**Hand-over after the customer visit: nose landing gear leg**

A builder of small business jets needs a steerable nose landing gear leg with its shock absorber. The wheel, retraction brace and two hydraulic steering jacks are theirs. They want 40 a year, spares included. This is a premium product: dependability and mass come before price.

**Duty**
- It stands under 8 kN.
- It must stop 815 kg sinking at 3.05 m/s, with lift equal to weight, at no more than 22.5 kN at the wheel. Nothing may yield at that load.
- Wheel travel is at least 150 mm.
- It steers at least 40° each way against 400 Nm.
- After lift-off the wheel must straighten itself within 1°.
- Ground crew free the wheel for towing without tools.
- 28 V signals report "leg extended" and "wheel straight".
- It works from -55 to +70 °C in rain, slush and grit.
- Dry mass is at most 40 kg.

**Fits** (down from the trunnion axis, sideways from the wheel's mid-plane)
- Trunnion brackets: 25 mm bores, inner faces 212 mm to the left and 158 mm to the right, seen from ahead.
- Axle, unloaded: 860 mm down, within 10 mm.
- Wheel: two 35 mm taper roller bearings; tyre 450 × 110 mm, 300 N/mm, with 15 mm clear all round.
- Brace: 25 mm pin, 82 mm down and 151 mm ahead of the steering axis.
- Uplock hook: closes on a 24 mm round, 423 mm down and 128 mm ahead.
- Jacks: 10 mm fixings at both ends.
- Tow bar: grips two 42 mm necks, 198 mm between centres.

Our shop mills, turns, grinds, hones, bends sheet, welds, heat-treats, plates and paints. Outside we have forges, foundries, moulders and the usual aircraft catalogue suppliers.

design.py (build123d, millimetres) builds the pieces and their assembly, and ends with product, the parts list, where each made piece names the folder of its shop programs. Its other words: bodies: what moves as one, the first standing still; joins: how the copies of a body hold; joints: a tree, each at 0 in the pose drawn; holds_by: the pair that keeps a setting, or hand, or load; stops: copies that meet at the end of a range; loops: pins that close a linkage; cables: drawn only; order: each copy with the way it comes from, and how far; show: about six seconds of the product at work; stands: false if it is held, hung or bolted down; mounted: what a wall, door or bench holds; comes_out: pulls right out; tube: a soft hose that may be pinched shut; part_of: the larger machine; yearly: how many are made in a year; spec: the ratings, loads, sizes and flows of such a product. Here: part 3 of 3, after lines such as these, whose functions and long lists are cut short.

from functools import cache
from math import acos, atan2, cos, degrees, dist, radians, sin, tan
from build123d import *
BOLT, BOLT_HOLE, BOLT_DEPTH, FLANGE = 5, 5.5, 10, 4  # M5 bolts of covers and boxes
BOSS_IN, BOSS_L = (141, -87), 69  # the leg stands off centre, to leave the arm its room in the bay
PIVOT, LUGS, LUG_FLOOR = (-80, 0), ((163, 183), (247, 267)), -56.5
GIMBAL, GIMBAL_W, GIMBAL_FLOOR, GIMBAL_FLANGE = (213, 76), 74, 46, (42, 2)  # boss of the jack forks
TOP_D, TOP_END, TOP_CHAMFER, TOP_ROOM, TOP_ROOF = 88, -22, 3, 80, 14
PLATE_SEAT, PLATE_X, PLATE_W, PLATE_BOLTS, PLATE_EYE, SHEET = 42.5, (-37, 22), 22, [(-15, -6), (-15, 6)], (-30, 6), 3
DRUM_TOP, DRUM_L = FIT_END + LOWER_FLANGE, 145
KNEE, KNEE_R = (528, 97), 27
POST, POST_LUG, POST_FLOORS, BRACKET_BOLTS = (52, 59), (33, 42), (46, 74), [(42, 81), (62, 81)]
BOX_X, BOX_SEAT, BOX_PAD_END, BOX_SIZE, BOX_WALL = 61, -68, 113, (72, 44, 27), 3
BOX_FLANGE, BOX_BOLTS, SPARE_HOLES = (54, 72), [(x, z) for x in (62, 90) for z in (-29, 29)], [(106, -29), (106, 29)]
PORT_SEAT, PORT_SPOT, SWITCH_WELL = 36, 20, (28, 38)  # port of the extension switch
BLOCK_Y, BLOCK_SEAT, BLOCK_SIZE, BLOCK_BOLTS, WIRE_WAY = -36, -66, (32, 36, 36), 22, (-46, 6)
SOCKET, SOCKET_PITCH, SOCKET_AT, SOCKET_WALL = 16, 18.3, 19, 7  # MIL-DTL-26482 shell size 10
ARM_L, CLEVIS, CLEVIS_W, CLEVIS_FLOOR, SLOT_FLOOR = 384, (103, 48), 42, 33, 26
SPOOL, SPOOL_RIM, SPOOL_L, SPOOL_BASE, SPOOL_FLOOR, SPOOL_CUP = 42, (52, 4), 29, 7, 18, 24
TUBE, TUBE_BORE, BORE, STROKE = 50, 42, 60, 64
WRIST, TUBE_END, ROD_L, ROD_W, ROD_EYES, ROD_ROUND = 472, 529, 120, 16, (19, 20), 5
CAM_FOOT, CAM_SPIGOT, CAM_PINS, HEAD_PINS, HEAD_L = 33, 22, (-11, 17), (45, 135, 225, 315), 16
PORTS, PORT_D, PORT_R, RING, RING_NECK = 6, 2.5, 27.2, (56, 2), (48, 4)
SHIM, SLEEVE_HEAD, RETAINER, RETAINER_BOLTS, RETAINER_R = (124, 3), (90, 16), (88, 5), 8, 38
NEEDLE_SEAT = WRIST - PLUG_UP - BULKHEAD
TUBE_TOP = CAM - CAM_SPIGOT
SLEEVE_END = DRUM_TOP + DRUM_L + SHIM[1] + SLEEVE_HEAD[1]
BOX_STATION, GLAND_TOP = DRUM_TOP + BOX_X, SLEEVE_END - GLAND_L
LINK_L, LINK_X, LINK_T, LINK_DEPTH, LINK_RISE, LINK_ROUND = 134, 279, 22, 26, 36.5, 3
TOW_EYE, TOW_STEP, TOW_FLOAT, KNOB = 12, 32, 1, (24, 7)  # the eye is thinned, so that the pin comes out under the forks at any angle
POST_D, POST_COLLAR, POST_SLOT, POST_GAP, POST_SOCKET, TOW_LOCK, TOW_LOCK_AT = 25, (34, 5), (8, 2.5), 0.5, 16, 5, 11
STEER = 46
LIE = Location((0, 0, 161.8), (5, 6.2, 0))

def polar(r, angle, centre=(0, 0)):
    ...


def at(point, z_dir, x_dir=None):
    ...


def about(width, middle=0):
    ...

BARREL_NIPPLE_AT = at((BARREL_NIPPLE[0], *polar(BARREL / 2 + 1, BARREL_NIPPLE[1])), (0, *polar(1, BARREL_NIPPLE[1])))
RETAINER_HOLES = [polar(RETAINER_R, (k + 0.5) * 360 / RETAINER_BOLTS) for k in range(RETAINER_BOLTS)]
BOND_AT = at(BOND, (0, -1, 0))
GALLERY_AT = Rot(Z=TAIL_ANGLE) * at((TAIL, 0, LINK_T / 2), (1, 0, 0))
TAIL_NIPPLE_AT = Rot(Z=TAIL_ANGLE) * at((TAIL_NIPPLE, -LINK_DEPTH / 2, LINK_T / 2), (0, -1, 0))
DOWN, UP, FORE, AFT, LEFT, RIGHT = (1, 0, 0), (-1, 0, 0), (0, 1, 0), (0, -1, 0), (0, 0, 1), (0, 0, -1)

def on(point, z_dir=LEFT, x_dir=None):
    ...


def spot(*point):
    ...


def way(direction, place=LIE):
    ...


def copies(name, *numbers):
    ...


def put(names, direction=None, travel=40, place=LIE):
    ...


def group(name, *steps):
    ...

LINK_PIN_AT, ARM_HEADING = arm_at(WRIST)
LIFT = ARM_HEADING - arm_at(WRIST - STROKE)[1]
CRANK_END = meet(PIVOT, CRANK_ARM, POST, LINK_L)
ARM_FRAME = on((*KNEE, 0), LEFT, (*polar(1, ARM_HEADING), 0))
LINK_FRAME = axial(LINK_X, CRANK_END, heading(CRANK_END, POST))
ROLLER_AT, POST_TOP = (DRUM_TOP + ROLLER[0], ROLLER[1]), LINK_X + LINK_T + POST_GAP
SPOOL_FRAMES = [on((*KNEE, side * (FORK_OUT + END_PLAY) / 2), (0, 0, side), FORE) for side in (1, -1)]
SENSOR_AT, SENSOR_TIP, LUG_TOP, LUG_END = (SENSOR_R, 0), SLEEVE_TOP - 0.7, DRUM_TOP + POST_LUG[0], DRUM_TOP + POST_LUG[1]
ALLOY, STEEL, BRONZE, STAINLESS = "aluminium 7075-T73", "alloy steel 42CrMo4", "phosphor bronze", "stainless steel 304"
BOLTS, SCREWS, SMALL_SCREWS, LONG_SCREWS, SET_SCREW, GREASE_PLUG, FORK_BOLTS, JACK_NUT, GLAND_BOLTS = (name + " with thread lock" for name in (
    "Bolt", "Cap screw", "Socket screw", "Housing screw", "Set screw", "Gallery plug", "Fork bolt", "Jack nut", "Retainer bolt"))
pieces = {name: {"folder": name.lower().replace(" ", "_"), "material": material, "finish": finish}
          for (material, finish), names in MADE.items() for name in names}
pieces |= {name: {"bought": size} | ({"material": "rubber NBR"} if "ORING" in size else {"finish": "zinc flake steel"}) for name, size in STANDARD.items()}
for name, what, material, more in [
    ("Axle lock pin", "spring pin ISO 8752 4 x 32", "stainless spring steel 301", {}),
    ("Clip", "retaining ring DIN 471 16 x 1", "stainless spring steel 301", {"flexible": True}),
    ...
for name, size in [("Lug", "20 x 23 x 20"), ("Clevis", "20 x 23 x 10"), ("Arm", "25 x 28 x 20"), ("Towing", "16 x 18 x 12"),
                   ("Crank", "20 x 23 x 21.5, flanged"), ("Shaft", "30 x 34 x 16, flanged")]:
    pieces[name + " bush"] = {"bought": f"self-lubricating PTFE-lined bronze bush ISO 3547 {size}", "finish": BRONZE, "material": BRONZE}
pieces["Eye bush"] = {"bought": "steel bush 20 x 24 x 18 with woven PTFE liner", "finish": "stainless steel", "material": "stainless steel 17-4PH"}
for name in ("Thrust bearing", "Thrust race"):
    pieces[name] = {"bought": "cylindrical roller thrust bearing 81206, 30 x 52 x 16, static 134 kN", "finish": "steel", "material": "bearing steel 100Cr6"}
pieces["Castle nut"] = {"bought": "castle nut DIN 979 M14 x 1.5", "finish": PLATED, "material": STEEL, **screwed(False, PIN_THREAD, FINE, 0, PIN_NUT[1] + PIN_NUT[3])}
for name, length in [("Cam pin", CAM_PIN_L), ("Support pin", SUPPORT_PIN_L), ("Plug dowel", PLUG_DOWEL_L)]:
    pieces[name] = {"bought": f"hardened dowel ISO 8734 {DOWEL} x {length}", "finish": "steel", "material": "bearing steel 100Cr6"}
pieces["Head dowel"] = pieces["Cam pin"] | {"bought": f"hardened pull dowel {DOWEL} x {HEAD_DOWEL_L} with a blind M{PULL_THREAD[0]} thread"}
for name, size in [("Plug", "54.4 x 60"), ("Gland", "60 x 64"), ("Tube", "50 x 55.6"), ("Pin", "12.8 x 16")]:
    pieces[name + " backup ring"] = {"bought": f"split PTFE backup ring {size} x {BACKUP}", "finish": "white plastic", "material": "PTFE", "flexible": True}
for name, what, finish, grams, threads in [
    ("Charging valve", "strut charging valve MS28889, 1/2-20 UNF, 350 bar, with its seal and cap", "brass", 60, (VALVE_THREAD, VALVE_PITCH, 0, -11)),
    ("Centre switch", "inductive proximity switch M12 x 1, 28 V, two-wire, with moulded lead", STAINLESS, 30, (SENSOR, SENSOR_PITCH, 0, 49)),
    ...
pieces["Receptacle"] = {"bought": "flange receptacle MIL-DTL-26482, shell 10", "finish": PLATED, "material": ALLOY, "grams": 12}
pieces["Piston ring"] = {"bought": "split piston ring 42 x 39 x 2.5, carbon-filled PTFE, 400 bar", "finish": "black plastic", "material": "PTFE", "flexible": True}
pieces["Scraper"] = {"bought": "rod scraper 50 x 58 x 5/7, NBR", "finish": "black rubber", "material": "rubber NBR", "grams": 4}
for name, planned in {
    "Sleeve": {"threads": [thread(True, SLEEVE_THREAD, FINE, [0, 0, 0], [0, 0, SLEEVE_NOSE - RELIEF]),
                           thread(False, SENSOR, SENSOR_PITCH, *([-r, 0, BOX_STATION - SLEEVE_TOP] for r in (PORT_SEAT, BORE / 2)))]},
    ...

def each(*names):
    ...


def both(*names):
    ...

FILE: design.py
def hinge(name, base, body, point, axis, **more):
    return {"name": name, "type": "hinge", "on": base, "moves": body, "at": spot(*point), "axis": way(axis), **more}


def wire(body, *points):
    return [[body, spot(*point), way(direction)] for point, direction in points]


def line(d, finish, *points):
    """A wire or lanyard through (body, place) points; it heads along each place's Z."""
    return {"d": d, "finish": finish, "through": [[body, list(place.position), way(LEFT, place)] for body, place in points]}


BRACKET_EYE = on((LUG_TOP - 18.5, POST[0], 113), RIGHT)

product = {
    "name": "Steerable trailing-arm nose landing gear leg",
    "yearly": 40,
    "part_of": "business jet aircraft",
    "stands": False,
    "mounted": ["Main fitting-1"],  # it hangs on the trunnion pins, and the aircraft's brace holds it or swings it up
    "pieces": pieces,

    "bodies": {  # wrist, knee and pivot pins are not keyed, and may creep round in the bushes of their lugs
        "fitting": ["Main fitting-1"],
        "housing": [*each("Lower housing", "Sleeve", "Cap nut", SET_SCREW, "Shim ring", "Gland", "Gland seal", "Gland backup ring", "Tube seal",
                          "Tube backup ring", "Scraper", "Retainer", "Extension switch", "Switch box", "Connector block", "Receptacle", "Roller bolt",
                          "Roller sleeve", "Lock nut", "Steering post", "Stowage bracket", "Thrust race"),
                    *each("Towing pin", "Lock pin"),  # both are drawn for towing, which opens the steering loop
                    *copies(BOLTS, *range(3, 9)), *copies(SMALL_SCREWS, 1, 2, 3, 4), *copies("Knee bush", 1, 2), *copies("Grease nipple", 3, 4),
                    *copies("Bracket bolt", 1, 2), *copies("Bracket nut", 1, 2), *copies(GLAND_BOLTS, *range(1, RETAINER_BOLTS + 1))],
        "tube": [*each("Sliding tube", "Tube head", "Metering pin", "Pin seal", "Pin backup ring", "Base plug", "Plug dowel", "Wrist pin"),
                 *copies("Head dowel", 1, 2, 3, 4)],
        "ring": ["Rebound ring-1"],
        "rod": ["Connecting link-1", *copies("Eye bush", 1, 2)],
        "arm": [*each("Trailing arm", "Knee pin", "Knee spacer", "Link pin", "Pin washer", "Castle nut", "Split pin", "Axle", "Axle bolt", "Axle nut",
                      "Axle lock pin"), "Lock nut-2", BOLTS + "-9", *both("Tow spool", SCREWS, "Arm bush", "Clevis bush")],
        "crank": [*each("Steering crank", "Jack pin", "Jack washer", JACK_NUT, "Elbow nipple", "Crank pin", "Clip"), *copies("Crank bush", 1, 2)],
        "link": [*each("Curved link", GREASE_PLUG, "Link bush", "Towing bush"), "Grease nipple-2"],
        "forks": ["Fork shaft-1", *both("Jack fork", "Fork washer", FORK_BOLTS, "Jack bolt"), *copies("Lock nut", 3, 4)],
        "roller": ["Uplock roller-1"],
        "left pin": ["Trunnion pin-1"],
        "right pin": ["Trunnion pin-2"],
    },
    "joins": [[a, b, "press"] for a, others in {
        "Main fitting-1": each("Upper bush", "Lower bush") + both("Lug bush", "Shaft bush"),
        "Trailing arm-1": both("Arm bush", "Clevis bush"),
        "Lower housing-1": ["Sleeve-1", *copies("Knee bush", 1, 2)],  # the sleeve is shrunk in, with its port in line with the well
        "Connecting link-1": copies("Eye bush", 1, 2),
        "Steering crank-1": copies("Crank bush", 1, 2),
        "Curved link-1": each("Link bush", "Towing bush"),
        "Top plug-1": each("Support pin"),
        "Orifice head-1": copies("Cam pin", 1, 2, 3, 4),
        "Tube head-1": copies("Head dowel", 1, 2, 3, 4),
        "Base plug-1": each("Plug dowel"),
        "Axle-1": each("Axle lock pin"),
    }.items() for b in others] + [["Lock pin-1", "Steering post-1", "snap"]],
    "joints": [
        # The aircraft's two jacks set and hold the steering angle, once the load has parted the cams
        hinge("steer", "fitting", "housing", (DRUM_TOP, 0, 0), DOWN, range=[-STEER, STEER], after={"lift": LIFT / 2}, holds_by="load"),
        hinge("lift", "housing", "arm", (*KNEE, 0), RIGHT, range=[0, LIFT], holds_by="load"),
        hinge("rod", "arm", "rod", (*LINK_PIN_AT, 0), LEFT),
        {"name": "stroke", "type": "slide", "on": "housing", "moves": "tube", "at": spot(SLEEVE_END, 0, 0), "axis": way(UP), "range": [0, STROKE]},
        {"name": "ring", "type": "slide", "on": "tube", "moves": "ring", "at": spot(TUBE_TOP, 0, 0), "axis": way(DOWN),
         "range": [0, RING_NECK[1] - RING[1]], "holds_by": "load"},
        hinge("crank", "fitting", "crank", (LUGS[1][0], *PIVOT), DOWN),
        hinge("link", "crank", "link", (LINK_X + LINK_T / 2, *CRANK_END), DOWN),
        hinge("forks", "fitting", "forks", (*GIMBAL, 0), LEFT),  # it swings all round only until the jacks are hung in it
        hinge("roller", "housing", "roller", (*ROLLER_AT, 0), LEFT),
        # In the aircraft the pins are slid out and cross-bolted; the O-rings hold them only until then.
        {"name": "left pin", "type": "slide", "on": "fitting", "moves": "left pin", "at": spot(0, 0, BOSS_IN[0]), "axis": way(LEFT),
         "range": [0, BOSS_IN[0] + BOSS_L - PLATE_SEAT - SHEET - 10], "comes_out": True, "holds_by": ["Trunnion pin-1", "Trunnion seal-1"]},
        {"name": "right pin", "type": "slide", "on": "fitting", "moves": "right pin", "at": spot(0, 0, BOSS_IN[1]), "axis": way(RIGHT),
         "range": [0, BOSS_L - BOSS_IN[1] - TOP_D / 2 - 10], "comes_out": True, "holds_by": ["Trunnion pin-2", "Trunnion seal-2"]},
    ],
    "loops": [
        {"between": ["rod", "tube"], "at": spot(WRIST, 0, 0), "axis": way(LEFT)},
        {"between": ["link", "housing"], "at": spot(LINK_X + LINK_T / 2, *POST), "axis": way(DOWN)},
    ],
    "stops": [
        {"joint": "lift", "at": 0, "between": each("Tube head", "Orifice head")},
        {"joint": "lift", "at": LIFT, "between": each("Metering pin", "Orifice head")},
        *({"joint": "steer", "at": angle, "between": each("Steering crank", "Main fitting")} for angle in (-STEER, STEER)),
    ],
    "cables": [
        {"d": 11, "finish": "#4a463f rubber", "through": wire(
            "fitting", ((SENSOR_TIP - 53, *SENSOR_AT), UP), ((-90, 16, -32), (-1, 0, -0.6)), ((-155, 15, -68), (-1, 0, -0.6)), ((-230, 15, -119), (-1, 0, -0.8)))},
        *({"d": 1.5, "finish": "white plastic", "through": wire(
            "housing", ((x, -PORT_SEAT - 44, 0), AFT), ((x, -88, -6), RIGHT), ((x, -80, -12), FORE), ((x, -53, -12), FORE),
            ((x, WIRE_WAY[0], -20), RIGHT), ((x, WIRE_WAY[0], -72), RIGHT), ((x, BLOCK_Y + BLOCK_SIZE[1] / 2 - 12, BLOCK_SEAT - SOCKET_AT), FORE))}
          for x in about(2, BOX_STATION)),
        line(2, "copper", ("arm", ARM_FRAME * BOND_AT * at((0, 0, 1), (-1, 0, 0))), ("arm", ARM_FRAME * at((40, -38, 12), (-1, -0.5, 0))),  # bonding lead
             ("housing", on((SLEEVE_END + RETAINER[1] + 2, *RETAINER_HOLES[0]), UP))),
        line(1, STAINLESS, ("housing", on((LINK_X + 5.5, POST[0] + KNOB[0] / 2, POST[1]), FORE)), ("housing", on((LINK_X + 20, 92, 80), DOWN)),  # lanyards
             ("housing", on((LUG_TOP - 17, 66, 106), AFT)), ("housing", BRACKET_EYE)),
        line(1, STAINLESS, ("housing", on((POST_TOP + TOW_LOCK_AT, 82, POST[1] + 5), LEFT)), ("housing", BRACKET_EYE)),
        *(line(0.8, STAINLESS, *(("arm", frame * at((r, 0, SPOOL_L - 2), DOWN)) for r in (8, SPOOL_RIM[0] / 2))) for frame in SPOOL_FRAMES),  # locking wire
        *(line(0.8, STAINLESS, *(("housing", on((DRUM_TOP + x, BOX_SEAT - FLANGE - 2, z), DOWN)) for x, z in BOX_BOLTS[k::2])) for k in (0, 1)),
    ],
    "order": [  # switch box and connector block are bedded in sealant; grease, oil and nitrogen go in last
        group("link", put("Connecting link"), put(copies("Eye bush", 1, 2), LEFT), put("Base plug", UP, 60), put("Wrist pin", LEFT, 50), put("Plug dowel", UP)),
        group("needle", put("Metering pin"), put("Pin seal", DOWN), put("Pin backup ring", DOWN)),
        group("support", put("Orifice support"), put("Orifice head", DOWN, 60), *(put(f"Cam pin-{n}", (0, *polar(1, a))) for n, a in enumerate(HEAD_PINS, 1)),
              put("Piston ring", DOWN)),
        group("plug", put("Top plug"), put("Plug seal", DOWN), put("Plug backup ring", DOWN), put("Stem seal", UP)),
        group("cartridge", put("Sliding tube"), put("@link", DOWN, 120), put("@needle", UP, 170), put("Rebound ring", UP), put("@support", UP, 80),
              put("Tube head", UP, 300), *(put(f"Head dowel-{n}", (0, *polar(1, a))) for n, a in enumerate(HEAD_PINS, 1)),
              put("@plug", UP), put("Support pin", AFT, 60), put(["Thrust bearing", "Thrust race"], UP, 230)),
        group("gland", put("Gland"), put("Gland backup ring", UP), put("Gland seal", UP), put("Tube backup ring", UP), put("Tube seal", UP), put("Scraper", DOWN)),
        group("roller", put("Uplock roller"), put("Roller sleeve", LEFT)),
        group("block", put("Connector block"), put("Receptacle", FORE), put(copies(SMALL_SCREWS, 1, 2, 3, 4), FORE)),
        group("strut", put("Lower housing"), put("Knee bush-1", LEFT), put("Knee bush-2", RIGHT), put("Shim ring", DOWN, 130), put("Sleeve", DOWN, 560),
              put("@cartridge", DOWN, 600), put("@gland", DOWN, 200), put("Retainer", DOWN, 170), put(copies(GLAND_BOLTS, *range(1, RETAINER_BOLTS + 1)), DOWN),
              put("Extension switch", AFT, 60), put("Switch box", AFT), put(copies(BOLTS, 3, 4, 5, 6), AFT), put("@block", RIGHT),
              put(copies(BOLTS, 7, 8), RIGHT), put("@roller", FORE), put("Roller bolt", LEFT, 80), put("Lock nut-1", RIGHT),
              put("Steering post", UP, 60), put("Stowage bracket", UP), put(copies("Bracket bolt", 1, 2), UP), put(copies("Bracket nut", 1, 2), DOWN, 20),
              put(copies("Grease nipple", 3, 4), FORE, 20)),

        group("crank", put("Steering crank"), put("Crank bush-1", UP), put("Crank bush-2", DOWN), put("Crank pin", DOWN), put("Jack pin", DOWN, 50),
              put("Jack washer", UP), put(JACK_NUT, UP), put("Elbow nipple", UP)),
        group("curved link", put("Curved link"), put(["Link bush", "Towing bush"], UP), put(GREASE_PLUG, LEFT, 20, LINK_FRAME * GALLERY_AT),
              put("Grease nipple-2", LEFT, 20, LINK_FRAME * TAIL_NIPPLE_AT)),
        group("arm", put("Trailing arm"), put(["Arm bush-1", "Clevis bush-1"], LEFT, 25), put(["Arm bush-2", "Clevis bush-2"], RIGHT, 25),
              put(BOLTS + "-9", AFT, 20, ARM_FRAME), put("Axle", LEFT, 230), put("Axle bolt", AFT, 100, ARM_FRAME), put("Lock nut-2", FORE, 40, ARM_FRAME),
              put("Axle nut", RIGHT), put("Axle lock pin", AFT, 50, ARM_FRAME)),
        put("Main fitting"), put("Upper bush", UP, 120), put("Lower bush", DOWN), put("Grease nipple-1", LEFT, 30, LIE * BARREL_NIPPLE_AT),
        put("Trunnion seal-1", RIGHT, 20), put("Trunnion seal-2", LEFT, 20),
        put("Lug bush-1", DOWN, 25), put("Lug bush-2", UP, 25), put("Shaft bush-1", LEFT), put("Shaft bush-2", RIGHT), put("Fork shaft", LEFT, 110),
        *(put(f"{name}-{n}", side, 70) for name in ("Jack fork", "Fork washer", FORK_BOLTS) for n, side in ((1, LEFT), (2, RIGHT))),
        put("Jack bolt-1", DOWN), put("Jack bolt-2", UP), put("Lock nut-3", UP, 20), put("Lock nut-4", DOWN, 20),
        put("@crank", AFT, 90), put("Pivot pin", DOWN, 140), put("Pin washer-2", UP, 20), put("Castle nut-2", UP, 20), put("Split pin-2", RIGHT),
        put("@curved link", DOWN), put("Clip", DOWN),
        put("@strut", DOWN, 340), put("Cap nut", UP, 90), put(SET_SCREW, AFT, 20), put("Towing pin", UP, 29), put("Lock pin", FORE),
        put("Top housing", UP, 90), put(copies(LONG_SCREWS, 1, 2), UP, 90), put("Charging valve", UP), put("Centre switch", UP, 60), put("Switch nut", UP),
        put("Harness plate", LEFT, 20), put(copies(BOLTS, 1, 2), LEFT, 20), put("Trunnion pin-1", LEFT, 180), put("Trunnion pin-2", RIGHT, 130),
        put("Knee spacer", DOWN, 60), put("@arm", DOWN, 130), put("Knee pin", LEFT, 200), put("Tow spool-1", LEFT), put("Tow spool-2", RIGHT),
        put(SCREWS + "-1", LEFT), put(SCREWS + "-2", RIGHT), put("Link pin", LEFT, 70), put("Pin washer-1", RIGHT, 20), put("Castle nut-1", RIGHT, 20),
        put("Split pin-1", UP, 40, ARM_FRAME),
    ],
    "show": [
        {"move": {"lift": LIFT}, "seconds": 0.8},
        {"move": {"lift": 0.7 * LIFT}, "seconds": 0.6},
        {"move": {"steer": STEER}, "seconds": 1},
        {"move": {"steer": -STEER}, "seconds": 1.6},
        {"move": {"steer": 0}, "seconds": 1},
        {"move": {"lift": 0}, "seconds": 1},
    ],
    "spec": {
        "volts": 28, "use": "vehicle, outdoor", "celsius": [-55, 70],
        "mates": [["Top plug-1", "1/2-20"]],
        "work": [{"drive": "lift", "by": "fluid", "out": "stroke", "travel": STROKE},  # the ground lifts the wheel, and the gas returns it
                 {"drive": "crank", "by": "fluid", "out": "steer", "travel": 90}],
        "flows": [{"of": "hydraulic oil", "bar": 250, "in": spot(TOP_ROOF, 0, 0), "out": spot(NEEDLE_SEAT - 20, 15, 0)}],
        "loads": [{"on": "Axle-1", "newtons": 22500, "way": way(UP), "at": list((ARM_FRAME * Pos(ARM_L, 0)).position)},
                  {"joint": "steer", "newton_metres": 400}, {"in": "Sleeve-1", "bar": 330}, {"in": "Sliding tube-1", "bar": 410}],
    },
}
